**Background**

People who read in bed or in an armchair want light on the page, without a lamp on the table. A small metalworking lighting maker wants to offer them a decorative swing-arm wall lamp, in bright metal with a white shade. It is wired to a flush wall box and switched from the room's own switch. The owner pulls the lamp closer, pushes it away, raises or lowers it, aims the shade and lets go.

**Goals**

- Bring the shade's joint at least 550 mm out from the wall, and at least 450 mm above and below the fixing point.
- Turn the shade through at least 270° and tilt it through at least 80°. No joint may twist the wiring by a full turn.
- Stay where it is put in every position, with a fifth in hand.
- Move with no more than 20 N at the shade end of the arms. The owner takes up wear in the arms without tools.
- Take a careless 20 N sideways push on the shade without damage.
- Show no wiring.

**Constraints**

- 4,000 lamps a year, at no more than 60 euros each to make.
- The works has no large press tools and assembles by hand at the bench.
- Flush wall box to DIN 49073, with 3.2 mm screws 60 mm apart, one above the other. Whatever covers it may measure 180 x 110 mm at most.
- Household E27 LED bulb, up to 60 mm across and 110 mm long, supplied at 8 W. It may not stand out past the shade's mouth, and the shade may be 200 mm wide at most.
- Mass 2 kg at most.
- 230 V, 50 Hz, dry rooms (IP20), EN 60598-1, with all touchable metal earthed.

# The design

## Half a metre out, and what it weighs on the joints

1. **Two arms.** One 550 mm arm would keep the shade on a single arc. Two arms, 395 and 250 mm between joints, also reach places on either side of it, though none nearer the shoulder than 482 mm. At the elbow's widest angle, 144°, shoulder and shade joint are √(395² + 250² + 2·395·250·cos 36°) = 615 mm apart. The shoulder stands 47.5 mm off the wall.

2. **Loads.** I estimate the worst weight moment at 4.1 N·m on the shoulder and 1.25 N·m on the elbow. With a fifth in hand they must hold 4.9 and 1.5 N·m. A 20 N sideways push at the shade's rim bends the lower arm with 20 N x 0.79 m = 16 N·m.

3. **Friction holds the arms.** A counterweight on a 135 mm tail would need 1.25 / (9.81 x 0.135) = 0.94 kg for the elbow alone, which takes the lamp past 2 kg. Balance springs would have to share a slim tube with the wiring. The tail rod that I do fit is there for the lamp's line; its 68 g balances only about 0.05 N·m.

## Joints that fingers can set

4. **A double-cone ring.** A flat ring of 15.85 mm mean radius, helped by the bolt head's friction at 3.85 mm, would need 4.9 / (0.15 x 0.0197) = 1,660 N. On an M6 thread that takes about 0.2 x 1,660 x 6 mm = 2 N·m, too much for fingers on a wing nut. Cones at 20° to the axis multiply the ring's grip by 1/sin 20° = 2.9, so 730 N gives 5.5 N·m for about 0.9 N·m at the nut. The elbow needs 225 N.

5. **Disc springs under the nut.** Three in series are pressed through 1.2 mm at the shoulder and 1.05 mm at the elbow, so a little wear does not release the joint. Flats tie the bolt to the cup under the nut, so moving the arm does not unwind it.

6. **Stops inside the cups.** The shoulder runs from 14° short of upright to 50° below level. At the upper stop the tail passes 8 mm from the wall. The tail lies only 7 mm behind the lower arm, and both are 10 mm thick, so they cannot pass; the elbow's outer stop is at 144°. Inward, the necks would let it fold to 36°, but there the lever from shoulder to shade joint is only 242 mm, and friction alone takes 5.5 / 0.242 = 23 N. The inner stop is therefore at 94°, which costs the lamp much of its fold.

## Wiring through every joint

7. **Three loose cores.** Double-insulated 1.7 mm cores bundle to 3.7 mm and fit 4.4 mm passages; a sheathed cable of about 6 mm would not. They loop in a closed chamber round each pivot, inside the stop track.

8. **Necks off the seam.** Each neck's axis stands 3.5 mm toward its own cup. Centred on the seam, it would lose half its section where it passes the other cup's rim. The lower arm therefore lies 7 mm behind the wall boss, and the forearm 7 mm behind that.

9. **Steel tube, 10 x 2 mm.** Its section modulus is 85 mm³, so the sideways push gives 16,000 / 85 = about 190 MPa in S355. A 1 mm wall would be cut through by the 1.1 mm keyways. Set screws in these keyways stop the M10x1 threads from unscrewing when the shade is pushed.

## A shade that tilts and turns

10. **One slim swivel.** Two more knuckles, each 36 mm across, would do the job clumsily. A 15 mm brass sleeve instead holds a ball for tilt and a cone for turn, both pressed by one 390 N spring. A key and pin stop the turn at 321°. The ball and its stem are of free-cutting steel, because a 20 N sideways push puts about 190 MPa on the stem's thread root, high for brass.

11. **Aluminium shade.** It weighs about 0.14 kg. In steel it would weigh 0.26 kg more and add 0.26 x 9.81 x 0.42 m = 1.1 N·m, nearly doubling the elbow's load. A nut and a 30 mm washer press the shade into a brass cap. The rim has a decorative step.

## Carrying the lever on a wall box

12. **Strap, stiffener, plate.** The box screws only locate the 2.5 mm strap; two 4.8 mm screws in wall plugs carry the lamp. A 5 mm stiffener takes the arm's moment to two M4 studs, because the 1.5 mm backplate would flex. The plate's rim stays 1 mm off the wall.

13. **Earth.** An earth core runs to the stiffener and another to the lampholder. The brass rings connect the lower arm from both ends.

## Making 4,000 a year

- **Cups:** zinc die castings. Four per lamp make 16,000 a year, enough to pay for dies; one arm cup serves both ends of the lower arm. They need draft, even walls and cored necks.
- **Backplate:** laser-cut, with four folds at one bend radius and small corner reliefs.
- **Strap and stiffener:** laser-cut; small holes drilled in a jig.
- **Shade and cap:** spun, so no press tools; both need open cones and rounded corners.
- **Tubes and tail:** sawn and threaded; keyways milled in the tubes.
- **Boss, bolts, rings, cap nuts, nipple and swivel pieces:** turned, then milled where they have flats or slots; threads need reliefs or chamfers.
- **Swivel spring:** coiled, with closed ends.
- **Bought:** wing nuts, disc springs, set screws, studs, standard fasteners, connectors, cord grip, cores, lampholder and bulb.

## Assembly

1. Braze the swivel spindle into the forearm, with key and keyway in line; plate them together.
2. Slide the plug on from the elbow end and lay in the stop pin. Load the sleeve with stem, seat and spring, and screw it onto the plug.
3. Clamp the boss through plate and stiffener; fit earth terminal and cord grip.
4. Screw the cups onto boss and tubes with thread locker; fit the set screws. Screw in the tail.
5. Feed the cores while the knuckles are open, leaving slack in each chamber.
6. Close the knuckles with greased ring, washer, bolt, discs and wing nut.
7. Fit nipple, cap, shade, washers, nut and lampholder; test earth and insulation.
8. On site, fix the strap, connect, hang the plate on its studs, and fit cap nuts and bulb.

## Check against the brief

- **Reach:** met, 662 mm out, 544 mm up and 552 mm down.
- **Shade:** met, 321° of turn and 90° of tilt, both stopped. No other joint travels further, so none twists the wiring by a full turn.
- **Holding:** to be tested. It comes to 1.34 times at the shoulder and 1.36 at the elbow if the friction coefficient is 0.15. At 0.10 the shoulder would need about 980 N, more than the 930 N that flattens its discs. The swivel should hold nearly twice the shade's moment: at 0.15 its turn, the weaker motion, grips with 0.15 x 390 N x 5.4 mm / sin 30° = 0.63 N·m, against about 0.35 N·m by estimate.
- **Moving force:** not shown. The sums come out just under 20 N, but on an estimated weight and an assumed friction; the force to start each joint must be measured. Stretched out, it is (5.5 + 4.1) / 0.615 = 16 N. At the elbow's inner stop the lever is √(395² + 250² - 2·395·250·cos 94°) = 482 mm, and even the full weight moment gives (5.5 + 4.1) / 0.482 = 19.9 N. A shoulder that grips harder than 5.5 N·m would need a wider stop.
- **Wear taken up without tools:** met in both arm joints. The swivel's spring is set at the works.
- **20 N sideways:** to be tested, and I expect a miss. The elbow's clamp resists only 225 N x 16 mm = 3.6 N·m, about 7 N at the rim; then the joint rocks until its lips meet. The ring may yield from about 10 N. The ball stem's thread root sees about 190 MPa, which its steel can bear, as it yields at about 400 MPa when cold-drawn. Both knuckles need wider rings with flatter cones and stronger disc springs, worked out so that holding, moving force and finger setting still suit; on the present radius the elbow takes 20 N x 0.49 m / 16 mm = 610 N, and the shoulder 20 N x (0.615 + 0.24) m / 16 mm = 1,070 N, or 1.3 N·m at its wing nut.
- **No wiring in sight:** missed at the swivel. With the shade near straight, the ball's wire slot lies behind the sleeve's slot, and the cores can be seen there. The slot needs a cover that moves with the stem, such as a flexible boot, and a longer stem to make room for it, as the nipple's flange clears the sleeve by only 0.5 mm when the shade is square. The cover is to be tried over the full tilt; the swivel will look thicker and longer.
- **Wall box and cover:** met, slots 60 mm apart; 160 x 94 mm.
- **Bulb and shade:** width met, 170 mm. A 110 mm bulb ends 37 mm inside the full rim, but the step is cut nearly 50 mm deep, so the tip stands about 12 mm past its edge and can be seen there. This stays open: the step must be made less than 37 mm deep, unless the buyer agrees to count the mouth from the full rim.
- **Mass:** about 1.6 kg by estimate; to be weighed.
- **IP20, EN 60598-1 and earthing:** to be tested, including flexing of the cores.
- **Cost:** not costed; the 60 euros must be checked against suppliers' prices and bench times. The shared arm cup, common M10x1 thread, spun and folded sheet and bought fasteners serve it.

One more weak spot: forcing the lower arm against its upper stop may yield the wall boss from about 40 N. The boss needs a stronger steel, or a thicker stud with a wall cup to match.

The model that follows still has the old rings, discs and wall boss, an open swivel slot and the deep step in the shade. All of these hold up its release, the knuckles first, because the casting dies depend on them.

design.py (build123d, millimetres) builds the pieces and their assembly, and ends with product, the parts list, where each made piece names the folder of its shop programs. Its other words: bodies: what moves as one, the first standing still; joins: how the copies of a body hold; joints: a tree, each at 0 in the pose drawn; holds_by: the pair that keeps a setting, or hand, or load; stops: copies that meet at the end of a range; cables: drawn only; order: each copy with the way it comes from, and how far; show: about six seconds of the product at work; stands: false if it is held, hung or bolted down; mounted: what a wall, door or bench holds; hosted: borne by the machine named in part_of; yearly: how many are made in a year; spec: the ratings, loads, sizes and flows of such a product; turn: leaves its place by turning. Part 1 of 2:

FILE: design.py
"""Articulated wall lamp: two friction knuckles, a ball swivel and a cone shade. The wall is the plane x = 0."""
from math import asin, atan, cos, degrees, radians, sin, tan

from build123d import *


# Arms; angles are counted from +x toward +z
ARM, FOREARM, TAIL = 395, 250, 135  # shoulder to elbow, elbow to ball, elbow to tail tip
ARM_ANGLE, FOREARM_ANGLE, TILT = 118, 202, 30
TUBE_D, TAIL_ROUND = 10, 1.5
TUBE_WALL = 2
LAMP_THREAD, LAMP_PITCH = 10, 1  # M10x1 lamp thread
ENGAGED, END_THREAD = 12, 7  # length in a neck; only its inner part is threaded, so the plain tube takes the bending
KEYWAY_W, KEYWAY_L, KEYWAY_DEEP = 2.5, 4, 1.1  # for a set screw's dog point; the thread may stop half a turn either way
RELIEF_W, SHORT_RELIEF, RELIEF_DEEP, CHAMFER = 2, 1.5, 0.65, 0.65  # at the ends of a thread of pitch 1
CORE_D, GRIP_SLEEVE_D = 1.7, 4.5  # the lead is three loose double-insulated FEP cores of 0.5 mm2, unbroken from the wall box to the holder

# Wall mount
PLATE_H, PLATE_W, PLATE_DEEP = 160, 94, 8
PLATE_T, PLATE_BEND = 1.5, 1  # sheet and inside radius
CORNER_GAP = 0.2  # folded corners keep a small relief
STUD_SPACING = 86
STUD_D, STUD_PITCH, STUD_L, STUD_HOLE, BOSS_HOLE = 4, 0.7, 14, 4.5, 10.2
STRAP_H, STRAP_W, STRAP_T, STRAP_CORNER, WINDOW_W, WINDOW_H = 140, 80, 2.5, 8, 54, 40
BOX_SCREWS, BOX_SCREW_D, BOX_SLOT_W, BOX_SLOT = 60, 3.2, 3.6, 4  # flush wall box DIN 49073; slots set the plate plumb
WALL_SCREWS, WALL_SCREW_D, WALL_HOLE = 122, 4.8, 5.5  # two screws in wall plugs carry the lamp
STIFFENER_H, STIFFENER_W, STIFFENER_T, HEAD_ROOM, EARTH_AT = 106, 50, 5, 8, 17
TERMINAL_T, TOOTHED_T, BOSS_NUT = 0.8, 0.9, 8.4  # heights
CONNECTOR_AT, CONNECTOR_Y, CONNECTOR_L, POLE_PITCH, ENTRY_PITCH = 28, 16.5, 18.6, 9, 5.6  # in the wall box
CAP_NUT_D, CAP_NUT_L, CAP_NUT_ROUND = 11, 10, 2.5
CAP_NUT_TAP, CAP_NUT_DRILL = 7.1, 8.2
BOSS_D, BOSS_T, BOSS_ROUND = 18, 2, 1
BOSS_STUD, BOSS_THREAD, BOSS_BORE, BOSS_FLATS, BOSS_FLATS_L = 23, 17.5, 5, 8.5, 22  # the flats key it in the stiffener
BOSS_GAP = 0.5  # the keyway, not the flange, sets the wall cup level

# Knuckle cups; z = 0 is the seam between two cups
CUP_R, RIM_Z, RIM_ROUND, FACE_R, FACE_Z, FACE_ROUND = 18, 10.5, 1, 13.5, 12.5, 1
SEAM = 0.6  # between the lips of two cups
RECESS_D, RECESS_DEEP = 13, 1.5
NECK_Z = 3.5  # each neck stands off the seam, toward its own cup, so that its root is a closed tube
NECK_L, NECK_ROOT, ELBOW_ROOT, COLLAR_D, COLLAR_AT, COLLAR_ROUND, NECK_END = 36, 13.5, 12, 19.5, 32, 2, 13.5
WAIST_AT, BLEND = 19.5, ((14, 3), (16.5, 0.7))  # a neck widens sideways into its cup: x, and how much a side
MOUTH_BORE, MOUTH_DEEP, NECK_TAP, NECK_DRILL, NECK_CORE = 10.1, 6, 13.5, 15, 8.4
SET_SCREW_D, SET_SCREW_PITCH, SET_SCREW_L = 4, 0.7, 5  # on the side of each collar that faces away from the room
WIREWAY_D, WIREWAY_Z, CORE_DRAFT = 4.4, 5.2, 1  # a closed passage under the ring's seat
CHAMBER_R, FLOOR_Z, HUB_R, DRAFT, CAST_ROUND = 10.3, 7.7, 4.5, 2, 0.4  # the lead's chamber holds nothing but the hubs
RING_D, RING_BORE, RING_T, RING_CONE, RING_SEAT = 32.4, 28.4, 3.2, 20, 2  # a double cone, and the depth of its seats
STOP_R, TONGUE_W, TONGUE_H, GROOVE_W = 12.75, 2.2, 5.5, 2.6  # the stops run in a groove outside the chamber's wall
BRIDGE, TONGUE_SPAN, TONGUE_FOOT = 25, 50, 6  # degrees: solid to each side of a neck, a tongue, and solid beyond its ends
SHOULDER_STOPS = (104, 230)  # the upper one keeps the tail off the wall
ELBOW_STOPS = (94, 144)  # angle between lower arm and forearm; the inner one keeps the push within 20 N, the outer one keeps the necks apart
BOLT_HEAD_D, BOLT_HEAD_H = 9, 2
BOLT_D, BOLT_L, BOLT_THREAD, BOLT_FLATS, BOLT_FLATS_L, BOLT_PLAY = 6, 33, 12, 5, 21, 0.15
PIVOT_HOLE, PIVOT_CORE, WASHER_T = 6.2, 5, 1.6  # drilled and cored
DISC_D, DISC_BORE, DISCS, WELL_D, WELL_DEEP = 20, 10.2, 3, 20.5, 3  # disc springs in series, in a well under the wing nut
SHOULDER_DISC = (0.8, 0.95)  # thickness and fitted height; 730 N through 1.2 mm of travel hold 1.35 times the level arm
ELBOW_DISC = (0.5, 0.8)  # 225 N through 1.05 mm of travel hold 1.35 times the level forearm
WING_ANGLES = (75, 80)

# Shade swivel; z = 0 is the middle of the ball
SLEEVE_D, SLEEVE_L, NOSE, NOSE_ROUND, PLUG_L, PLUG_TOP_D = 15, 36, 5.5, 2, 10, 14
SLEEVE_BORE, PLAY, PLUG_THREAD, PLUG_IN, PLUG_TAP, PLUG_BORE = 12, 0.1, 13, 12, 13.5, 10.2  # M13x1
SPANNER_AT, SPANNER_DEEP = 3, 1.2  # hole in the plug for a hook spanner
BALL_D, STEM_D, STEM_FLATS, STEM_L, STEM_THREAD, STEM_BORE = 11.9, 8, 7, 19, 12.5, 4.5  # M8x1
STEM_TIP_D, STEM_TIP_L = 6.6, 2.5  # a plain tip, which seats on the nipple's floor
SLOT_W, SLOT_CORNER, WIRE_SLOT_W, WIRE_BEND = 7.2, 2.5, 4, 7
SEAT_FROM, SEAT_TO, SEAT_CONE, SEAT_BORE, SPIGOT_D, SPIGOT_L = 4.2, 6.4, 120, 5, 6.8, 2
SPRING_D, SPRING_WIRE, SPRING_COILS, SPRING_L, SPRING_FREE = 11.6, 2.3, 3, 15, 18.3  # presses with 390 N
CONE, CONE_COAT = 60, 0.04  # friction seat of the spindle in the plug, and room for their coats
SPINDLE_SOCKET, SPINDLE_STUD, SPINDLE_DRILL, SPINDLE_BORE, BRAZE_GAP = 7, 7, 7.5, 4.5, 0.1  # brazed into the forearm
KEY_FROM, KEY_TO, KEY_W, KEY_D, KEY_CORE, KEY_FLAT, KEY_NECK = 27.2, 36, 1.3, 9.9, 7.8, 3.7, 7  # turning stop
PIN_D, PIN_L, PIN_AT, PIN_R = 2, 8, 30.6, 4.95  # the key meets this pin, which lies in a slot of the plug

# Head; z runs from the ball to the shade's mouth
FLANGE_AT, FLANGE_D, FLANGE_T = 8, 14, 1
NIPPLE_D, NIPPLE_STUD, NIPPLE_BORE, NIPPLE_TAP = 12, 18, 5, 9.5
SHEET_T, SPIN_R = 0.8, 1.6  # spun wall and inside corner
CAP_TOP_D, CAP_RIM_D, CAP_L = 19, 53, 63
MOUTH_D, MOUTH_AT = 170, 240
SHADE_IN_CAP, SHADE_HOLE, SHADE_NUT = 20, 10.5, 5  # a nut on the nipple presses the shade into the cap, and the cap onto the flange
SHADE_WASHER_D, SHADE_WASHER_T, SHADE_GAP = 30, 2.5, 2  # a wide washer bears near the corner of the shade's top; the nipple's shoulder stays clear
STEP_SPAN, STEP_ROUND, SHADE_TURN = 62, 5, 11
STEP_DEEP, STEP_BULGE, STEP_ROOT = 50, 8, 6
HOLDER_D, HOLDER_L, HOLDER_ENTRY, E27_D, E27_L = 38, 56, 8, 26.5, 24  # E27, IEC 60061

# Worked out
HEIGHT = PLATE_H / 2
STUDS = (STUD_SPACING / 2, -STUD_SPACING / 2)
PLATE_FACE = STRAP_T + STIFFENER_T + PLATE_T  # the cap nuts clamp these three solid; the rim stays off the wall
BOSS_TIP = BOSS_T + BOSS_GAP + ENGAGED
TUBE_FROM, TUBE_BORE = NECK_L - ENGAGED, TUBE_D - 2 * TUBE_WALL
KEYWAY_AT, KEYWAY_FLOOR = COLLAR_AT - TUBE_FROM, TUBE_D / 2 - KEYWAY_DEEP
SPINDLE_AT, CONE_END = SEAT_TO + SPRING_L, KEY_FROM - RELIEF_W
CONE_MOUTH = KEY_D + CONE_COAT + 2 * (CONE_END - SLEEVE_L + PLUG_IN) * tan(radians(CONE / 2))
TURN = 180 - degrees(asin((KEY_W + PIN_D) / 2 / PIN_R))
LOWER_ARM_L = ARM - 2 * TUBE_FROM
FOREARM_L = FOREARM - TUBE_FROM - KEY_TO
TAIL_L = TAIL - TUBE_FROM
TONGUE_REACH = BRIDGE + TONGUE_SPAN + TONGUE_FOOT
LIP, SEAT_Z, WELL_Z = SEAM / 2, FACE_Z - RECESS_DEEP, FACE_Z - WELL_DEEP
CAP_AT, CAP_HOLE = FLANGE_AT + FLANGE_T, NIPPLE_D + 0.2
SEAT_APEX = BALL_D / 2 / sin(radians(SEAT_CONE / 2))
SEAT_MOUTH = 2 * (SEAT_APEX - SEAT_FROM) * tan(radians(SEAT_CONE / 2))
SHADE_AT = CAP_AT + CAP_L - SHADE_IN_CAP
SHADE_L = MOUTH_AT - SHADE_AT
HOLDER_AT = SHADE_AT + SHEET_T + SHADE_WASHER_T + TOOTHED_T + SHADE_NUT
NIPPLE_BODY, NIPPLE_FLOOR = SHADE_AT - SHADE_GAP - FLANGE_AT, STEM_L - FLANGE_AT
CAP_SLOPE = atan((CAP_RIM_D - CAP_TOP_D) / 2 / CAP_L)
CAP_EDGE_D, CAP_EDGE_Z = CAP_RIM_D - 2 * SHEET_T * cos(CAP_SLOPE), SHADE_IN_CAP + SHEET_T * sin(CAP_SLOPE)  # the shade seats on this edge
SHADE_TOP_D = CAP_EDGE_D - (MOUTH_D - CAP_EDGE_D) * CAP_EDGE_Z / (SHADE_L - CAP_EDGE_Z)
STEM_ROOT = round((BALL_D ** 2 - STEM_D ** 2) ** 0.5 / 2, 1)
INCLUDED = ARM_ANGLE + 180 - FOREARM_ANGLE
HEAD_ANGLE = FOREARM_ANGLE + TILT
LEAN = tan(radians(DRAFT))
BASE = (Align.CENTER, Align.CENTER, Align.MIN)


def way(angle):
    return Vector(cos(radians(angle)), 0, sin(radians(angle)))


def half_section(*points):
    """The half section of a round piece from (r, z) corners; a third number rounds that corner."""
    with BuildSketch(Plane.XZ) as section:
        Polygon(*[p[:2] for p in points], align=None)
        for r, z, radius in (p for p in points if len(p) == 3):
            fillet(section.vertices().sort_by_distance((r, z, 0))[0], radius)
    return section.sketch


def stud(d, shoulder, tip):
    """Corners of a threaded stud, from its relief at the shoulder to its chamfered tip."""
    s, r, root = (1 if tip > shoulder else -1), d / 2, d / 2 - RELIEF_DEEP
    return [(root, shoulder), (root, shoulder + s * SHORT_RELIEF), (r, shoulder + s * SHORT_RELIEF), (r, tip - s * CHAMFER), (r - CHAMFER, tip)]


def drilled_hole(d, depth):
    """A hole from z = 0 down, with the drill's point."""
    return revolve(half_section((0, 0), (d / 2, 0), (d / 2, -depth), (0, -depth - d / 2 / tan(radians(59)))), Axis.Z, mode=Mode.PRIVATE)


def tapped(d, pitch, depth, drilled):
    """A tapped hole from z = 0 down, with its tap drill."""
    return drilled_hole(d - pitch, drilled) + Pos(0, 0, -depth) * Cylinder(d / 2, depth, align=BASE, mode=Mode.PRIVATE)


def keyway(z):
    """The seat of a set screw, on the +x side of a tube's end."""
    with BuildPart() as seat:
        with BuildSketch(Plane.YZ.offset(KEYWAY_FLOOR)), Locations((0, z)):
            SlotOverall(KEYWAY_L, KEYWAY_W, rotation=90)
        extrude(amount=KEYWAY_DEEP + 1)
    return seat.part


def make_backplate():
    outer = PLATE_BEND + PLATE_T
    with BuildPart() as plate:
        for plane, span, length, ears in ((Plane.XZ, PLATE_W, PLATE_H, PLATE_H),
                                          (Plane.YZ, PLATE_H, PLATE_W, PLATE_W - 2 * (PLATE_T + CORNER_GAP))):
            with BuildSketch(plane) as channel:
                RectangleRounded(span, 4 * PLATE_DEEP, outer, align=(Align.CENTER, Align.MIN))
                offset(amount=-PLATE_T, mode=Mode.SUBTRACT)
                Rectangle(span, PLATE_DEEP, align=(Align.CENTER, Align.MIN), mode=Mode.INTERSECT)
            extrude(amount=length / 2 - outer, both=True)
            with BuildSketch(plane):
                with Locations((0, outer)):
                    Rectangle(span, PLATE_DEEP - outer, align=(Align.CENTER, Align.MIN))
                Rectangle(span - 2 * PLATE_T, 2 * PLATE_DEEP, mode=Mode.SUBTRACT)
            extrude(amount=ears / 2, both=True)
        Hole(BOSS_HOLE / 2)
        with GridLocations(0, STUD_SPACING, 1, 2):
            Hole(STUD_HOLE / 2)
    return plate.part


def make_strap():
    with BuildPart() as strap:
        with BuildSketch():
            RectangleRounded(STRAP_W, STRAP_H, STRAP_CORNER)
            SlotOverall(WINDOW_W, WINDOW_H, mode=Mode.SUBTRACT)
            with GridLocations(0, BOX_SCREWS, 1, 2):
                SlotCenterToCenter(BOX_SLOT, BOX_SLOT_W, mode=Mode.SUBTRACT)
            with GridLocations(0, WALL_SCREWS, 1, 2):
                Circle(WALL_HOLE / 2, mode=Mode.SUBTRACT)
        extrude(amount=STRAP_T)
        with GridLocations(0, STUD_SPACING, 1, 2):
            Hole(STUD_D / 2)
    return strap.part


def make_stiffener():  # takes the arm's moment from the boss to the studs
    with BuildSketch() as double_d:
        Circle(BOSS_HOLE / 2)
        Rectangle(BOSS_FLATS + BOSS_HOLE - LAMP_THREAD, BOSS_D, mode=Mode.INTERSECT)
    with BuildPart() as stiffener:
        with BuildSketch():
            RectangleRounded(STIFFENER_W, STIFFENER_H, STRAP_CORNER)
            add(double_d.sketch, mode=Mode.SUBTRACT)
            with GridLocations(0, BOX_SCREWS, 1, 2):
                SlotCenterToCenter(BOX_SLOT, HEAD_ROOM, mode=Mode.SUBTRACT)
        extrude(amount=STIFFENER_T)
        with GridLocations(0, STUD_SPACING, 1, 2):
            Hole(STUD_HOLE / 2)
        with Locations((EARTH_AT, 0)):
            Hole(STUD_D / 2)
    return stiffener.part


def make_cap_nut():
    with BuildPart() as nut:
        Cylinder(CAP_NUT_D / 2, CAP_NUT_L, align=BASE)
        fillet(nut.edges().sort_by(Axis.Z)[-1], CAP_NUT_ROUND)
        add(Rot(180, 0, 0) * tapped(STUD_D, STUD_PITCH, CAP_NUT_TAP, CAP_NUT_DRILL), mode=Mode.SUBTRACT)
    return nut.part


def make_wall_boss():
    bore, r = BOSS_BORE / 2, LAMP_THREAD / 2
    with BuildPart() as boss:
        revolve(half_section((bore, -BOSS_STUD), (r - CHAMFER, -BOSS_STUD), (r, CHAMFER - BOSS_STUD), (r, 0), (BOSS_D / 2, 0), (BOSS_D / 2, BOSS_T, BOSS_ROUND),
                             (r, BOSS_T), (r, BOSS_TIP - CHAMFER), (r - CHAMFER, BOSS_TIP), (bore, BOSS_TIP)), Axis.Z)
        with BuildSketch(Plane.XY.offset(-BOSS_STUD)):
            Circle(LAMP_THREAD)
            Rectangle(2 * LAMP_THREAD, BOSS_FLATS, mode=Mode.SUBTRACT)
        extrude(amount=BOSS_FLATS_L, mode=Mode.SUBTRACT)
        add(keyway(BOSS_TIP - KEYWAY_AT), mode=Mode.SUBTRACT)
    return boss.part


def on_neck(x, z=NECK_Z):
    """z points outward along the neck of a cup."""
    return Plane((x, 0, z), (0, 1, 0), (1, 0, 0))


def on_collar(side, out):
    """z points outward along the set screw of a cup."""
    return Plane((COLLAR_AT, 0, NECK_Z), (1, 0, 0), (0, side, 0)).offset(out).location


def neck_core():
    """The drafted core of a neck: the pilot of its thread, and the wireway that leads on into the chamber."""
    floor = NECK_L - NECK_DRILL
    with BuildPart() as core:
        with BuildSketch(on_neck(floor)):
            Circle(NECK_CORE / 2)
        extrude(amount=NECK_DRILL, taper=-CORE_DRAFT)
        with BuildSketch(on_neck(CHAMBER_R - 2, WIREWAY_Z)):
            Circle(WIREWAY_D / 2)
        extrude(amount=floor - CHAMBER_R + 2, taper=-CORE_DRAFT)
    return core.part


def arc_block(start, end, width, z):
    """A tongue or groove on the stop circle, drafted from the lip to z; at the seam its round ends reach those angles."""
    inset, lean = degrees(width / 2 / STOP_R), LIP * LEAN * (1 if z > 0 else -1)
    with BuildPart() as block:
        with BuildSketch(Plane.XY.offset(LIP)):
            SlotArc(Edge.make_circle(STOP_R, Plane.XY, start + inset, end - inset), width - 2 * lean)
        extrude(amount=z - LIP, taper=DRAFT)
        fillet(block.edges().group_by(Axis.Z)[-1 if z > 0 else 0], CAST_ROUND)
    return block.part


def cup(necks, root, side, grooves, stops, drilled):
    """Half a knuckle, widest at its neck's axis. Without stops it is an arm cup, with a round hole. With stops it has a keyed hole,
    a well for the springs, and two tongues that meet the ends of the arm cup's groove; its own grooves only keep the walls even."""
    recess_r, seat = (WELL_D / 2, WELL_Z) if stops else (RECESS_D / 2, SEAT_Z)
    cone, flare, over, land = tan(radians(RING_CONE)), (seat - LIP) * LEAN, CUP_R + SEAM, STOP_R + TONGUE_W / 2
    with BuildPart() as neck:
        for x, wider in (*BLEND, (WAIST_AT, 0)):
            with BuildSketch(Plane.XY.offset(x)):
                Ellipse(root / 2 + wider, root / 2)
        loft()
        revolve(half_section((0, WAIST_AT), (root / 2, WAIST_AT), (COLLAR_D / 2, COLLAR_AT, COLLAR_ROUND), (NECK_END / 2, NECK_L), (0, NECK_L)), Axis.Z)
    with BuildPart() as body:
        with PolarLocations(0, necks):
            add(on_neck(0) * neck.part)
        # the neck overhangs the other cup's rim
        revolve(half_section((0, LIP), (over, LIP, 1), (over + FACE_Z * LEAN, -FACE_Z), (0, -FACE_Z)), Axis.Z, mode=Mode.SUBTRACT)
        revolve(half_section((0, LIP), (CUP_R - NECK_Z * LEAN, LIP), (CUP_R, NECK_Z), (CUP_R - (RIM_Z - NECK_Z) * LEAN, RIM_Z, RIM_ROUND), (FACE_R + 0.2, RIM_Z, 0.5),
                             (FACE_R, FACE_Z, FACE_ROUND), (recess_r + 0.2, FACE_Z), (recess_r, seat, CAST_ROUND), (0, seat)), Axis.Z)
        # the lead's chamber round the hub, and the ring's cone seat
        revolve(half_section((HUB_R, 0), (CHAMBER_R, 0), (CHAMBER_R - FLOOR_Z * LEAN, FLOOR_Z, 1.5), (HUB_R + FLOOR_Z * LEAN, FLOOR_Z, 1.5)), Axis.Z, mode=Mode.SUBTRACT)
        revolve(half_section((land, 0), (RING_D / 2, 0), (RING_D / 2 - RING_SEAT * cone, RING_SEAT, CAST_ROUND), (land + RING_SEAT * LEAN, RING_SEAT, CAST_ROUND)),
                Axis.Z, mode=Mode.SUBTRACT)
        add([arc_block(start, end, GROOVE_W, FLOOR_Z) for start, end in grooves], mode=Mode.SUBTRACT)
        if stops:
            add([arc_block(start, start + TONGUE_SPAN, TONGUE_W, -TONGUE_H) for start in (min(stops) - BRIDGE - TONGUE_SPAN, max(stops) + BRIDGE)])
        # the pivot hole is narrowest at the hub's face, so that the bolt is sheared there and not bent
        with BuildSketch(Plane.XY.offset(seat)):
            Circle((PIVOT_HOLE if stops else PIVOT_CORE) / 2 + flare)
            if stops:
                Rectangle(2 * BOLT_D, BOLT_FLATS + BOLT_PLAY + 2 * flare, mode=Mode.INTERSECT)
        extrude(amount=LIP - seat, taper=DRAFT, mode=Mode.SUBTRACT)
        with PolarLocations(0, necks):
            add(neck_core(), mode=Mode.SUBTRACT)
            if drilled:
                add(on_neck(NECK_L) * (drilled_hole(MOUTH_BORE, MOUTH_DEEP) + tapped(LAMP_THREAD, LAMP_PITCH, NECK_TAP, NECK_DRILL)), mode=Mode.SUBTRACT)
        if drilled:
            with Locations(on_collar(side, 0)):
                Cylinder(SET_SCREW_D / 2, COLLAR_D, align=BASE, mode=Mode.SUBTRACT)
            if not stops:
                Hole(PIVOT_HOLE / 2)
    return body.part


def make_arm_cup(drilled=True):
    return cup(1, NECK_ROOT, 1, [(BRIDGE, 360 - BRIDGE)], None, drilled)


def make_wall_cup(drilled=True):
    (upper, lower), free = SHOULDER_STOPS, BRIDGE - TONGUE_FOOT
    return cup(1, NECK_ROOT, -1, [(upper - free, lower + free), (lower + TONGUE_REACH, 360 - BRIDGE)], SHOULDER_STOPS, drilled)


def make_elbow_cup(drilled=True):
    stops = [360 - a for a in ELBOW_STOPS]
    return cup(2, ELBOW_ROOT, -1, [(BRIDGE, min(stops) - TONGUE_REACH), (180 + BRIDGE, max(stops) + BRIDGE - TONGUE_FOOT)], stops, drilled)


def ring(d, bore, t):
    with BuildPart() as flat:
        Cylinder(d / 2, t, align=BASE)
        Hole(bore / 2)
    return flat.part

def make_friction_ring():  # its cones centre the cups, treble the grip and carry the earth from one cup to the other
    bore, half, cone = RING_BORE / 2, RING_T / 2, tan(radians(RING_CONE))
    with BuildPart() as wedge:
        revolve(half_section((bore, -half), *[(RING_D / 2 - abs(z) * cone, z) for z in (-half, -LIP / 2, LIP / 2, half)], (bore, half)), Axis.Z)
    return wedge.part


def make_pivot_bolt():
    r = BOLT_D / 2
    with BuildPart() as bolt:
        with BuildSketch(Plane.XZ):
            with BuildLine():
                Polyline((BOLT_HEAD_D / 2, 0.5), (BOLT_HEAD_D / 2, 0), (r, 0), (r, CHAMFER - BOLT_L), (r - CHAMFER, -BOLT_L), (0, -BOLT_L), (0, BOLT_HEAD_H))
                TangentArc((0, BOLT_HEAD_H), (BOLT_HEAD_D / 2, 0.5), tangent=(1, 0))
            make_face()
        revolve(axis=Axis.Z)
        with BuildSketch(Plane.XY.offset(-BOLT_L)):
            Circle(BOLT_D)
            Rectangle(2 * BOLT_D, BOLT_FLATS, mode=Mode.SUBTRACT)
        extrude(amount=BOLT_FLATS_L, mode=Mode.SUBTRACT)
    return bolt.part

def tube(length):
    with BuildPart() as stock:
        Cylinder(TUBE_D / 2, length, align=BASE)
        chamfer(stock.edges().filter_by(GeomType.CIRCLE), CHAMFER)
        Hole(TUBE_BORE / 2)
    return stock.part


def make_lower_arm():  # its two keyways lie in line, and so set the pivots parallel
    with BuildPart() as arm:
        add(tube(LOWER_ARM_L))
        add([keyway(z) for z in (KEYWAY_AT, LOWER_ARM_L - KEYWAY_AT)], mode=Mode.SUBTRACT)
    return arm.part


def make_forearm():
    with BuildPart() as forearm:
        add(tube(FOREARM_L))
        add([keyway(KEYWAY_AT), Pos(0, 0, FOREARM_L) * drilled_hole(SPINDLE_SOCKET, SPINDLE_DRILL)], mode=Mode.SUBTRACT)
    return forearm.part


def make_tail_rod():
    with BuildPart() as rod:
        Cylinder(TUBE_D / 2, TAIL_L, align=BASE)
        chamfer(rod.edges().sort_by(Axis.Z)[0], CHAMFER)
        fillet(rod.edges().sort_by(Axis.Z)[-1], TAIL_ROUND)
    return rod.part


def make_swivel_sleeve():
    r, bore, apex = SLEEVE_D / 2, SLEEVE_BORE / 2, BALL_D / 2 / sin(radians(45))
    thread = SLEEVE_L - PLUG_TAP
    with BuildPart() as sleeve:
        # the ball lies in a 90 degree cone behind the nose
        revolve(half_section((apex - NOSE, -NOSE), (r, -NOSE, NOSE_ROUND), (r, SLEEVE_L - 0.3), (r - 0.3, SLEEVE_L), (PLUG_THREAD / 2, SLEEVE_L),
                             (PLUG_THREAD / 2, thread), (bore, thread), (bore, bore - apex)), Axis.Z)
        # the slot's ends stop the stem when it is straight and when it is square
        with BuildSketch(Plane.XY.offset(-NOSE)):
            with Locations((-STEM_D / 2, 0)):
                RectangleRounded(SLEEVE_D, SLOT_W, SLOT_CORNER, align=(Align.MIN, Align.CENTER))
        extrude(amount=NOSE + STEM_D / 2, mode=Mode.SUBTRACT)
    return sleeve.part


def make_swivel_plug():
    r, bore = SLEEVE_D / 2, PLUG_BORE / 2
    with BuildPart() as plug:
        revolve(half_section((CONE_MOUTH / 2, -PLUG_IN), *stud(PLUG_THREAD, 0, -PLUG_IN)[::-1], (r - 0.3, 0), (r, 0.3), (PLUG_TOP_D / 2, PLUG_L, 1),
                             (bore, PLUG_L), (bore, (CONE_MOUTH / 2 - bore) / tan(radians(CONE / 2)) - PLUG_IN)), Axis.Z)
        # the stop pin drops into this slot, and the sleeve shuts it in
        with BuildSketch(Plane.XZ), Locations((0, PIN_AT - SLEEVE_L)):
            SlotCenterToCenter(PIN_L, PIN_D, rotation=90)
        extrude(amount=-r, mode=Mode.SUBTRACT)
        with Locations(Plane((0, r - SPANNER_DEEP, SPANNER_AT), z_dir=(0, 1, 0))):
            Cylinder(PIN_D / 2, r, align=BASE, mode=Mode.SUBTRACT)
    return plug.part


def make_swivel_spindle():
    head, key, neck, bore, tip = (SLEEVE_BORE - PLAY) / 2, KEY_D / 2, KEY_NECK / 2, SPINDLE_BORE / 2, KEY_TO + SPINDLE_STUD
    spigot = (SPINDLE_SOCKET - BRAZE_GAP) / 2
    with BuildPart() as spindle:
        revolve(half_section((bore, SPINDLE_AT), (head, SPINDLE_AT), (head, CONE_END - (head - key) / tan(radians(CONE / 2))), (key, CONE_END),
                             (neck, CONE_END), (neck, KEY_FROM), (key, KEY_FROM), (key, KEY_TO),
                             (spigot, KEY_TO), (spigot, tip - 0.3), (spigot - 0.3, tip), (bore, tip)), Axis.Z)
        # the key stands on a flat of the core
        with BuildSketch(Plane.XY.offset(KEY_FROM)):
            Circle(KEY_D)
            Circle(KEY_CORE / 2, mode=Mode.SUBTRACT)
            with Locations((0, -KEY_FLAT)):
                Rectangle(KEY_CORE, KEY_CORE, align=(Align.CENTER, Align.MAX))
            Rectangle(KEY_W, KEY_D, align=(Align.CENTER, Align.MAX), mode=Mode.SUBTRACT)
        extrude(amount=KEY_TO - KEY_FROM, mode=Mode.SUBTRACT)
    return spindle.part


def make_ball_seat():
    r, bore, top = (SLEEVE_BORE - PLAY) / 2, SEAT_BORE / 2, SEAT_TO + SPIGOT_L
    with BuildPart() as seat:
        revolve(half_section((SEAT_MOUTH / 2, SEAT_FROM), (r, SEAT_FROM), (r, SEAT_TO), (SPIGOT_D / 2, SEAT_TO),
                             (SPIGOT_D / 2, top), (bore, top), (bore, SEAT_APEX - bore / tan(radians(SEAT_CONE / 2)))), Axis.Z)
    return seat.part


def make_spring():
    return ring(SPRING_D, SPRING_D - 2 * SPRING_WIRE, SPRING_L)


def make_ball_stem():
    r, tip, slot = STEM_D / 2, STEM_TIP_D / 2, WIRE_SLOT_W / 2
    # the lead swings in a slot as the shade tilts, and bends over its rounded floor
    with BuildPart() as saddle:
        with Locations(Plane.XZ * Pos(WIRE_BEND, WIRE_BEND)):
            Cylinder(WIRE_BEND, BALL_D)
            Torus(WIRE_BEND, slot, mode=Mode.SUBTRACT)
    with BuildPart() as wire_slot:
        with BuildSketch(Plane.XY.offset(WIRE_BEND)):
            SlotCenterPoint((BALL_D / 2, 0), (0, 0), WIRE_SLOT_W)
        extrude(amount=-WIRE_BEND - BALL_D)
        add(saddle.part, mode=Mode.SUBTRACT)
    with BuildPart() as stem:
        revolve(half_section((0, 0), (r, 0), (r, STEM_L - STEM_TIP_L - r + tip), (tip, STEM_L - STEM_TIP_L), (tip, STEM_L), (0, STEM_L)), Axis.Z)
        Sphere(BALL_D / 2)
        Hole(STEM_BORE / 2)
        with BuildSketch(Plane.XY.offset(STEM_ROOT)):
            Circle(BALL_D)
            Rectangle(2 * BALL_D, STEM_FLATS, mode=Mode.SUBTRACT)
        extrude(amount=STEM_L, mode=Mode.SUBTRACT)
        add(wire_slot.part, mode=Mode.SUBTRACT)
    return stem.part


def make_nipple():  # the stem is screwed tight against its floor, which sets the flange clear of the sleeve
    bore, tap, core, tip = NIPPLE_BORE / 2, STEM_D / 2, (STEM_D - LAMP_PITCH) / 2, NIPPLE_BODY + NIPPLE_STUD
    with BuildPart() as nipple:
        revolve(half_section((tap, 0), (FLANGE_D / 2, 0, 0.6), (FLANGE_D / 2, FLANGE_T), (NIPPLE_D / 2, FLANGE_T), (NIPPLE_D / 2, NIPPLE_BODY),
                             *stud(LAMP_THREAD, NIPPLE_BODY, tip), (bore, tip), (bore, NIPPLE_FLOOR), (core, NIPPLE_FLOOR), (core, NIPPLE_TAP), (tap, NIPPLE_TAP)), Axis.Z)
    return nipple.part


def spun(hole_d, top_d, rim_d, length):
    """A cone of sheet with a flat top at z = 0; its sizes are outside ones."""
    slope = Vector((rim_d - top_d) / 2, length).normalized()
    inward = Vector(-slope.Y, slope.X) * SHEET_T
    corner = top_d / 2 + inward.X + (SHEET_T - inward.Y) * slope.X / slope.Y
    return half_section((hole_d / 2, 0), (top_d / 2, 0, SPIN_R + SHEET_T), (rim_d / 2, length), (rim_d / 2 + inward.X, length + inward.Y),
                        (corner, SHEET_T, SPIN_R), (hole_d / 2, SHEET_T))


def make_socket_cap():
    with BuildPart() as cap:
        revolve(spun(CAP_HOLE, CAP_TOP_D, CAP_RIM_D, CAP_L), Axis.Z)
    return cap.part


def step_outline():
    """What is trimmed from the shade's rim, seen along x: a straight step, and a sweep back to the rim."""
    across, top, over = sin(radians(STEP_SPAN / 2)), SHADE_L - STEP_DEEP, SHADE_L + 10
    rim, peak = MOUTH_D / 2 * across, (MOUTH_D - (MOUTH_D - SHADE_TOP_D) * STEP_DEEP / SHADE_L) / 2 * across
    with BuildSketch() as step:
        with BuildLine():
            Polyline((rim, SHADE_L + 0.3), (rim, over), (-rim - 10, over), (-rim - 10, SHADE_L + 0.3), (-rim, SHADE_L + 0.3), (-peak, top))
            SagittaArc((-peak, top), (rim, SHADE_L + 0.3), -STEP_BULGE)
        make_face()
        fillet(step.vertices().sort_by_distance((-peak, top))[0], STEP_ROOT)
        fillet(step.vertices().sort_by_distance((-rim, SHADE_L))[0], STEP_ROUND)
    return step.sketch


def make_shade():
    with BuildPart() as shade:
        revolve(spun(SHADE_HOLE, SHADE_TOP_D, MOUTH_D, SHADE_L), Axis.Z)
        extrude(Plane.YZ * step_outline(), amount=MOUTH_D, dir=(1, 0, 0), mode=Mode.SUBTRACT)
    return shade.part


def make_wing_nut():
    with BuildPart() as nut:
        Cone(6, 4.8, 7.8, align=BASE)
        with BuildSketch(Plane.XZ) as wings:
            Polygon((4, 2), (15, 10), (14, 16.5), (9, 15.6), (4, 7), align=None)
            fillet(wings.vertices().filter_by_position(Axis.X, 8, 16), 3)
            mirror(about=Plane.YZ)
        extrude(amount=1.2, both=True)
        Hole(BOLT_D / 2)
    return nut.part


def disc_spring(t, h):
    with BuildPart() as disc:
        revolve(half_section((DISC_D / 2, 0), (DISC_D / 2, t), (DISC_BORE / 2, h), (DISC_BORE / 2, h - t)), Axis.Z)
    return disc.part


def make_set_screw():
    r, dog = SET_SCREW_D / 2, KEYWAY_W / 2 - 0.02
    with BuildPart() as screw:
        revolve(half_section((0, 0), (dog, 0), (dog, 1.2), (r - 0.4, 1.2), (r, 1.6), (r, SET_SCREW_L), (0, SET_SCREW_L)), Axis.Z)
        with BuildSketch(Plane.XY.offset(SET_SCREW_L)):
            RegularPolygon(1, 6, major_radius=False)
        extrude(amount=-1.5, mode=Mode.SUBTRACT)
    return screw.part


def hex_nut(d, flats, h):
    with BuildPart() as nut:
        with BuildSketch():
            RegularPolygon(flats / 2, 6, major_radius=False)
        extrude(amount=h)
        Hole(d / 2)
    return nut.part


def pan_screw(d, length, head_d, head_h):
    with BuildPart() as screw:
        revolve(half_section((0, -length), (d / 2, -length), (d / 2, 0), (head_d / 2, 0), (head_d / 2, head_h, head_h / 2), (0, head_h)), Axis.Z)
    return screw.part


def make_earth_terminal():
    with BuildPart() as terminal:
        with BuildSketch():
            Circle(4)
            Rectangle(12, 4, align=(Align.MIN, Align.CENTER))
        extrude(amount=TERMINAL_T)
        Hole(2.15)
    return terminal.part


def make_cord_grip():
    with BuildPart() as grip:
        revolve(half_section((5, 0), (6.5, 0), (6.5, 15, 1), (2.5, 15), (2.5, 8), (5, 8)), Axis.Z)
    return grip.part


def make_connector():
    with BuildPart() as block:
        Box(8.3, 18.7, CONNECTOR_L, align=BASE)
        with GridLocations(0, ENTRY_PITCH, 1, 3):
            Cylinder(2, 5, align=BASE, mode=Mode.SUBTRACT)
    return block.part


def make_lampholder():
    with BuildPart() as holder:
        revolve(half_section((5, 0), (7, 0), (7, 4), (15, 5, 4), (HOLDER_D / 2, 23), (HOLDER_D / 2, HOLDER_L), (17, HOLDER_L), (17, HOLDER_L - 6),
                             (E27_D / 2, HOLDER_L - 6), (E27_D / 2, HOLDER_L - E27_L), (0, HOLDER_L - E27_L), (0, 20), (15, 20), (12, HOLDER_ENTRY), (5, HOLDER_ENTRY)), Axis.Z)
    return holder.part


def make_bulb():
    with BuildPart() as bulb:
        with BuildSketch(Plane.XZ):
            with BuildLine():
                Polyline((0, 108), (0, 0), (5, 0), (E27_D / 2, 5), (E27_D / 2, E27_L + 2), (15, E27_L + 6), (28, 67))
                TangentArc((0, 108), (28, 67), tangent=(1, 0))
            make_face()
        revolve(axis=Axis.Z)
    return bulb.part


# Places; the lower arm lies behind the wall cup's neck, and the forearm behind the lower arm
FRONT, BACK = Vector(0, -1, 0), Vector(0, 1, 0)
STEP = BACK * NECK_Z
SHOULDER = Vector(-PLATE_FACE - BOSS_TIP - TUBE_FROM, 0, HEIGHT) + STEP
ELBOW = SHOULDER + way(ARM_ANGLE) * ARM + STEP * 2
BALL = ELBOW + way(FOREARM_ANGLE) * FOREARM + STEP


def along(origin, angle, distance=0):
    """z points along that angle, y stays y."""
    return Pos(origin + way(angle) * distance) * Rot(0, 90 - angle, 0)


def across(origin, angle, side, distance=0):
    """z lies on a knuckle's axis toward that side, x along the angle."""
    return Plane(origin + side * distance, way(angle), side).location


def on_wall(out, up=0):
    """z points out of the wall, y up."""
    return Plane((-out, 0, HEIGHT + up), (0, -1, 0), (-1, 0, 0)).location


def in_swivel(z):
    return along(BALL, FOREARM_ANGLE - 180, z)


def in_head(z):
    return along(BALL, HEAD_ANGLE, z) * Rot(0, 0, 180)


def disc_stack(knuckle, height):
    """Every second disc is turned over. The nut bears on a bore that is wider than the bolt's head, so the head slips first and the nut keeps its place."""
    return [knuckle * Pos(0, 0, WELL_Z + (k + k % 2) * height) * Rot(180 * (k % 2), 0, 0) for k in range(DISCS)]


FLIP = Rot(0, 180, 0)
BEHIND = on_wall(STRAP_T) * FLIP  # the stiffener's back; z points into the wall box
TERMINAL = BEHIND * Pos(-EARTH_AT, 0) * Rot(0, 0, -90)
WALL_CUP, ELBOW_CUP = across(SHOULDER, 0, FRONT), across(ELBOW, FOREARM_ANGLE, BACK)
ARM_CUPS = (across(SHOULDER, ARM_ANGLE, BACK), across(ELBOW, ARM_ANGLE + 180, FRONT))
SET_SCREWS = [place * on_collar(side, KEYWAY_FLOOR) for place, side in ((WALL_CUP, -1), (ARM_CUPS[0], 1), (ARM_CUPS[1], 1), (ELBOW_CUP, -1))]

if __name__ == "__main__":
    arm_cup, friction_ring, bolt, wing_nut, set_screw = make_arm_cup(), make_friction_ring(), make_pivot_bolt(), make_wing_nut(), make_set_screw()
    cap_nut, connector, box_screw, wall_screw = make_cap_nut(), make_connector(), pan_screw(BOX_SCREW_D, 16, 6.1, 2.7), pan_screw(WALL_SCREW_D, 38, 9.1, 4)
    clinch_stud, pivot_washer, toothed_washer = Cylinder(STUD_D / 2, STUD_L, align=BASE), ring(12, 6.4, WASHER_T), ring(18, 10.5, TOOTHED_T)
    shoulder_disc, elbow_disc = disc_spring(*SHOULDER_DISC), disc_spring(*ELBOW_DISC)
    assembly = Compound(children=[
        on_wall(PLATE_FACE) * FLIP * make_backplate(),  # Backplate-1
        on_wall(STRAP_T) * make_stiffener(),  # Stiffener-1
        on_wall(0) * make_strap(),  # Strap-1
        *[on_wall(STRAP_T, s * BOX_SCREWS / 2) * box_screw for s in (1, -1)],  # Box screw
        *[on_wall(STRAP_T, s * WALL_SCREWS / 2) * wall_screw for s in (1, -1)],  # Wall screw
        *[on_wall(0, z) * clinch_stud for z in STUDS],  # Stud
        *[on_wall(PLATE_FACE, z) * cap_nut for z in STUDS],  # Cap nut
        TERMINAL * make_earth_terminal(),  # Earth terminal-1
        TERMINAL * Pos(0, 0, TERMINAL_T) * ring(8, 4.3, TOOTHED_T),  # Earth washer-1
        TERMINAL * Pos(0, 0, TERMINAL_T + TOOTHED_T) * pan_screw(STUD_D, 6, 8, 3.1),  # Earth screw-1
        on_wall(PLATE_FACE) * Rot(0, 0, -90) * make_wall_boss(),  # Wall boss-1
        *[place * toothed_washer for place in (BEHIND, in_head(SHADE_AT + SHEET_T + SHADE_WASHER_T))],  # Toothed washer
        BEHIND * Pos(0, 0, TOOTHED_T) * hex_nut(LAMP_THREAD, 16, BOSS_NUT),  # Boss nut-1
        BEHIND * Pos(0, 0, TOOTHED_T + BOSS_NUT) * make_cord_grip(),  # Cord grip-1
        *[along(Vector(CONNECTOR_AT, CONNECTOR_Y, HEIGHT + k * POLE_PITCH), 180) * connector for k in (-1, 0, 1)],  # Connector
        WALL_CUP * make_wall_cup(),  # Wall cup-1
        *[place * arm_cup for place in ARM_CUPS],  # Arm cup
        ELBOW_CUP * make_elbow_cup(),  # Elbow cup-1
        *[place * set_screw for place in SET_SCREWS],  # Set screw
        *[place * friction_ring for place in (WALL_CUP, ELBOW_CUP)],  # Friction ring
        *[place * Pos(0, 0, SEAT_Z) * pivot_washer for place in ARM_CUPS],  # Pivot washer
        *[place * FLIP * Pos(0, 0, SEAT_Z + WASHER_T) * bolt for place in (WALL_CUP, ELBOW_CUP)],  # Pivot bolt
        *[place * shoulder_disc for place in disc_stack(WALL_CUP, SHOULDER_DISC[1])],  # Disc spring
        *[place * elbow_disc for place in disc_stack(ELBOW_CUP, ELBOW_DISC[1])],  # Elbow disc spring
        across(SHOULDER, WING_ANGLES[0], FRONT, WELL_Z + DISCS * SHOULDER_DISC[1]) * wing_nut,  # Wing nut-1
        across(ELBOW, WING_ANGLES[1], BACK, WELL_Z + DISCS * ELBOW_DISC[1]) * wing_nut,  # Wing nut-2
        along(SHOULDER + STEP, ARM_ANGLE, TUBE_FROM) * make_lower_arm(),  # Lower arm-1
        along(ELBOW + STEP, FOREARM_ANGLE, TUBE_FROM) * Rot(0, 0, 180) * make_forearm(),  # Forearm-1
        along(ELBOW + STEP, FOREARM_ANGLE - 180, TUBE_FROM) * make_tail_rod(),  # Tail rod-1
        in_swivel(0) * make_swivel_sleeve(),  # Swivel sleeve-1
        in_swivel(SLEEVE_L) * make_swivel_plug(),  # Swivel plug-1
        in_swivel(PIN_AT - PIN_L / 2) * Pos(0, PIN_R) * Cylinder(PIN_D / 2, PIN_L, align=BASE),  # Stop pin-1
        in_swivel(0) * make_swivel_spindle(),  # Swivel spindle-1
        in_swivel(SEAT_TO) * make_spring(),  # Spring-1
        in_swivel(0) * make_ball_seat(),  # Ball seat-1
        in_head(0) * make_ball_stem(),  # Ball stem-1
        in_head(FLANGE_AT) * make_nipple(),  # Nipple-1
        in_head(CAP_AT) * make_socket_cap(),  # Socket cap-1
        in_head(SHADE_AT + SHEET_T) * ring(SHADE_WASHER_D, 10.5, SHADE_WASHER_T),  # Shade washer-1
        in_head(SHADE_AT) * Rot(0, 0, SHADE_TURN) * make_shade(),  # Shade-1
        in_head(HOLDER_AT - SHADE_NUT) * hex_nut(LAMP_THREAD, 16, SHADE_NUT),  # Shade nut-1
        in_head(HOLDER_AT) * make_lampholder(),  # Lampholder-1
        in_head(HOLDER_AT + HOLDER_L - E27_L) * make_bulb(),  # Bulb-1
    ])

def route(k=0, bundle=0):
    """The lead's way from the cord grip to the holder's entry; bundle sets core k off its middle."""
    def point(body, origin, angle, distance, heading, y=0):
        return [body, origin + way(angle) * distance + way(heading + 90) * k * bundle + BACK * (y + (-0.55 if k else 1.15) * bundle), way(heading)]

    def loop(body, origin, angle, turn, climb):  # slack in a knuckle's chamber, where the lead crosses from cup to cup
        return [*point(body, origin, angle, (HUB_R + CHAMBER_R) / 2, angle + turn)[:2], (way(angle + turn) + BACK * climb).normalized()]

    up, down, fore = ARM_ANGLE, ARM_ANGLE + 180, FOREARM_ANGLE
    return [
        point("wall", SHOULDER, 0, CONNECTOR_AT - SHOULDER.X, 180, -NECK_Z), point("wall", SHOULDER, 0, TUBE_FROM, 180, -NECK_Z),
        point("wall", SHOULDER, 0, CUP_R, 180, -WIREWAY_Z), point("wall", SHOULDER, 0, CHAMBER_R + 1, 180, -WIREWAY_Z),
        loop("wall", SHOULDER, up / 2, 90, 1),
        point("arm", SHOULDER, up, CHAMBER_R + 1, up, WIREWAY_Z), point("arm", SHOULDER, up, CUP_R, up, WIREWAY_Z), point("arm", SHOULDER, up, TUBE_FROM, up, NECK_Z),
        point("arm", ELBOW, down, TUBE_FROM, up, -NECK_Z), point("arm", ELBOW, down, CUP_R, up, -WIREWAY_Z), point("arm", ELBOW, down, CHAMBER_R + 1, up, -WIREWAY_Z),
        loop("arm", ELBOW, (down + fore) / 2, -90, 1.5),
        point("forearm", ELBOW, fore, CHAMBER_R + 1, fore, WIREWAY_Z), point("forearm", ELBOW, fore, CUP_R, fore, WIREWAY_Z), point("forearm", ELBOW, fore, TUBE_FROM, fore, NECK_Z),
        point("forearm", BALL, fore, -SPINDLE_AT, fore), point("swivel", BALL, fore, -WIRE_BEND, fore),
        point("head", BALL, HEAD_ANGLE, WIRE_BEND, HEAD_ANGLE), point("head", BALL, HEAD_ANGLE, HOLDER_AT + HOLDER_ENTRY + 2, HEAD_ANGLE)]


def core(k, finish):
    """One of the lead's three cores, from its connector to its terminal in the lampholder."""
    connector = [["wall", (CONNECTOR_AT + x, CONNECTOR_Y - ENTRY_PITCH, HEIGHT - k * POLE_PITCH), way(0)] for x in (-5, 3)]
    terminal = ["head", BALL + way(HEAD_ANGLE) * (HOLDER_AT + 20) + way(HEAD_ANGLE + 90) * k * 8, way(HEAD_ANGLE)]
    return {"d": CORE_D, "finish": finish, "through": [*connector, *route(k, CORE_D / 2), terminal]}


def supply(k, finish):
    """Switched live, earth or neutral of the house wiring, in the wall box."""
    return {"d": 2.8, "finish": finish, "through": [["wall", (CONNECTOR_AT + x, CONNECTOR_Y + ENTRY_PITCH, HEIGHT - k * POLE_PITCH), way(180)] for x in (12, -5)]}


def earth_lead():
    """From the ring terminal, through the strap's window and under the cord grip, to the earth connector."""
    return {"d": 1.6, "finish": "green plastic", "through": [
        ["wall", (TERMINAL * Pos(9, 0, TERMINAL_T + 0.8)).position, TERMINAL.x_axis.direction], ["wall", (8, -12, HEIGHT - 14), way(0)],
        ["wall", (CONNECTOR_AT + 10, 8, HEIGHT - 5), BACK], *[["wall", (CONNECTOR_AT + x, CONNECTOR_Y, HEIGHT), way(180)] for x in (3, -5)]]}


def thread(male, d, start, end, pitch=LAMP_PITCH):
    start, end = [p if isinstance(p, list) else [0, 0, p] for p in (start, end)]
    return {"male": male, "d": d, "pitch": pitch, "from": start, "to": end}


def made(name, material, finish, *threads):
    return {name: {"folder": name.lower().replace(" ", "_"), "material": material, "finish": finish, **({"threads": list(threads)} if threads else {})}}


def put(*copies, way_in, travel):
    return {"put": list(copies), "from": way_in, "travel": travel}


def set_screw_step(k):
    return put(f"Set screw-{k}", way_in=SET_SCREWS[k - 1].z_axis.direction, travel=15)


def cup_threads(side, *necks):
    return [thread(False, SET_SCREW_D, *([COLLAR_AT, side * d / 2, NECK_Z] for d in (COLLAR_D, MOUTH_BORE)), SET_SCREW_PITCH),
            *[thread(False, LAMP_THREAD, *([s * (NECK_L - deep), 0, NECK_Z] for deep in (MOUTH_DEEP, NECK_TAP))) for s in necks]]


BRASS, FREE_STEEL, MILD_STEEL = "brass C360", "free-cutting steel 11SMnPb30", "mild steel S235"
TUBE_STEEL = "structural steel S355"
ROOM, WALL, TO_ELBOW, TO_MOUTH = way(180), way(0), way(FOREARM_ANGLE - 180), way(HEAD_ANGLE)
SHOULDER_DISCS, ELBOW_DISCS = ([f"{name}-{k + 1}" for k in range(DISCS)] for name in ("Disc spring", "Elbow disc spring"))

product = {
    "name": "Articulated wall lamp with cone shade",
    "yearly": 4000,
    "pieces": {
        **made("Backplate", "steel DC01", "chrome"),
        **made("Strap", "galvanised steel DX51D", "zinc steel"),
        **made("Stiffener", MILD_STEEL, "zinc steel", thread(False, STUD_D, [EARTH_AT, 0, 0], [EARTH_AT, 0, STIFFENER_T], STUD_PITCH)),
        **made("Cap nut", BRASS, "chrome", thread(False, STUD_D, 0, CAP_NUT_TAP, STUD_PITCH)),
        **made("Wall boss", FREE_STEEL, "chrome", thread(True, LAMP_THREAD, BOSS_TIP, BOSS_TIP - END_THREAD), thread(True, LAMP_THREAD, -BOSS_STUD, BOSS_THREAD - BOSS_STUD)),
        **made("Wall cup", "zinc", "chrome", *cup_threads(-1, 1)),
        **made("Arm cup", "zinc", "chrome", *cup_threads(1, 1)),
        **made("Elbow cup", "zinc", "chrome", *cup_threads(-1, 1, -1)),
        **made("Friction ring", BRASS, "brass"),  # runs in contact grease, at a friction coefficient of 0.15
        **made("Pivot bolt", FREE_STEEL, "chrome", thread(True, BOLT_D, -BOLT_L, BOLT_THREAD - BOLT_L)),
        **made("Lower arm", TUBE_STEEL, "chrome", thread(True, LAMP_THREAD, 0, END_THREAD), thread(True, LAMP_THREAD, LOWER_ARM_L, LOWER_ARM_L - END_THREAD)),
        **made("Forearm", TUBE_STEEL, "chrome", thread(True, LAMP_THREAD, 0, END_THREAD)),
        **made("Tail rod", FREE_STEEL, "chrome", thread(True, LAMP_THREAD, 0, ENGAGED - MOUTH_DEEP)),
        **made("Swivel sleeve", BRASS, "chrome", thread(False, PLUG_THREAD, SLEEVE_L, SLEEVE_L - PLUG_TAP)),
        **made("Swivel plug", BRASS, "chrome", thread(True, PLUG_THREAD, -PLUG_IN, 0)),
        **made("Swivel spindle", FREE_STEEL, "chrome"),
        **made("Spring", "spring steel", "steel"),
        **made("Ball seat", BRASS, "brass"),
        **made("Ball stem", FREE_STEEL, "chrome", thread(True, STEM_D, STEM_L - STEM_TIP_L, STEM_L - STEM_THREAD)),
        **made("Nipple", BRASS, "chrome", thread(False, STEM_D, 0, NIPPLE_TAP), thread(True, LAMP_THREAD, NIPPLE_BODY + NIPPLE_STUD, NIPPLE_BODY)),
        **made("Socket cap", "brass C260", "chrome"),
        **made("Shade", "aluminium 1050-H14", "#d6d7d5 paint"),  # powder coat; its flat top is left bare, and the wide washer earths it there
        "Box screw": {"bought": "TAPPING 3.2x16", "hosted": True},
        "Wall screw": {"bought": "TAPPING 4.8x38", "hosted": True},
        "Stud": {"bought": "STUD M4x14"},  # self-clinching; its ribbed head, sunk flush in the strap's back, is not drawn
        "Earth terminal": {"bought": "earth ring terminal M4", "material": "brass", "finish": "brass", "grams": 0.5},
        "Earth washer": {"bought": "toothed lock washer DIN 6797 A 4.3", "material": "spring steel", "finish": "zinc steel", "grams": 0.2},
        "Earth screw": {"bought": "ISO7045 M4x6"},
        "Toothed washer": {"bought": "toothed lock washer DIN 6797 J 10.5", "material": "spring steel", "finish": "zinc steel", "grams": 1},
        "Boss nut": {"bought": "ISO4032 M10x1"},  # in this fine pitch it is sold as ISO 8673
        "Cord grip": {"bought": "cord grip M10x1 female, with clamp screw", "material": "PA6", "finish": "black plastic", "grams": 2, "threads": [thread(False, LAMP_THREAD, 0, 8)]},
        "Connector": {"bought": "lever connector, 3 entries, 0.14 to 4 mm2, 450 V 32 A", "material": "PA6", "finish": "grey plastic", "grams": 2.5},
        "Set screw": {"bought": "set screw ISO 4028 M4x5, dog point", "material": "stainless steel 304", "finish": "steel", "grams": 0.3,
                      "threads": [thread(True, SET_SCREW_D, 1.6, SET_SCREW_L, SET_SCREW_PITCH)]},
        "Pivot washer": {"bought": "ISO7089 M6", "finish": "chrome"},  # greased under the bolt's head
        "Disc spring": {"bought": "disc spring DIN 2093 B 20, 20 x 10.2 x 0.8, free height 1.35", "material": "spring steel", "finish": "steel", "grams": 1.5},
        "Elbow disc spring": {"bought": "disc spring DIN 2093 C 20, 20 x 10.2 x 0.5, free height 1.15", "material": "spring steel", "finish": "steel", "grams": 0.9},
        "Wing nut": {"bought": "DIN315 M6", "finish": "chrome"},  # thread and face are greased: fingers set the shoulder with 1 N m
        "Stop pin": {"bought": "ISO2338 2x8"},
        "Shade washer": {"bought": "large washer ISO 7093 M10, 10.5 x 30 x 2.5", "material": MILD_STEEL, "finish": "zinc steel", "grams": 12},
        "Shade nut": {"bought": "ISO4035 M10x1"},  # in this fine pitch it is sold as ISO 8675; set with 0.8 N m
        "Lampholder": {"bought": "lampholder E27 250 V 4 A, plain skirt, brass M10x1 entry with earth terminal", "material": "PBT-GF30 V0", "finish": "white plastic", "grams": 36,
                       "threads": [thread(False, E27_D, HOLDER_L - 6, HOLDER_L - E27_L, 3.63), thread(False, LAMP_THREAD, 0, HOLDER_ENTRY)]},
        "Bulb": {"bought": "LED bulb E27 A60 230 V 8 W, warm white", "material": "PC", "finish": "#fff1cf plastic", "grams": 30, "threads": [thread(True, E27_D, E27_L, 5, 3.63)]},
    },
    "bodies": {  # the friction rings, the spring and the ball seat are free to follow either of their neighbours
        "wall": ["Backplate-1"],
        "arm": ["Arm cup-1", "Lower arm-1", "Arm cup-2", "Set screw-2", "Set screw-3", "Pivot washer-1", "Pivot washer-2"],
        "forearm": ["Elbow cup-1", "Set screw-4", "Friction ring-2", "Pivot bolt-2", *ELBOW_DISCS, "Wing nut-2", "Forearm-1", "Tail rod-1", "Swivel spindle-1"],
        "swivel": ["Swivel sleeve-1", "Swivel plug-1", "Stop pin-1", "Spring-1", "Ball seat-1"],
        "head": ["Ball stem-1", "Nipple-1", "Socket cap-1", "Shade washer-1", "Shade-1", "Toothed washer-2", "Shade nut-1", "Lampholder-1", "Bulb-1"],
    },
    "joins": [
        ["Stud-1", "Strap-1", "press"], ["Stud-2", "Strap-1", "press"],  # self-clinching
        ["Swivel spindle-1", "Forearm-1", "solder"],  # silver-brazed by torch, in a jig that lines up key and keyway, before plating
        *[[a, b, "glue"] for a, b in (  # thread locker; the first four are also keyed by set screws, the others are screwed tight
            ("Wall cup-1", "Wall boss-1"), ("Arm cup-1", "Lower arm-1"), ("Arm cup-2", "Lower arm-1"), ("Elbow cup-1", "Forearm-1"),
            ("Elbow cup-1", "Tail rod-1"), ("Swivel plug-1", "Swivel sleeve-1"), ("Nipple-1", "Ball stem-1"), ("Shade nut-1", "Nipple-1"), ("Lampholder-1", "Nipple-1"))],
    ],
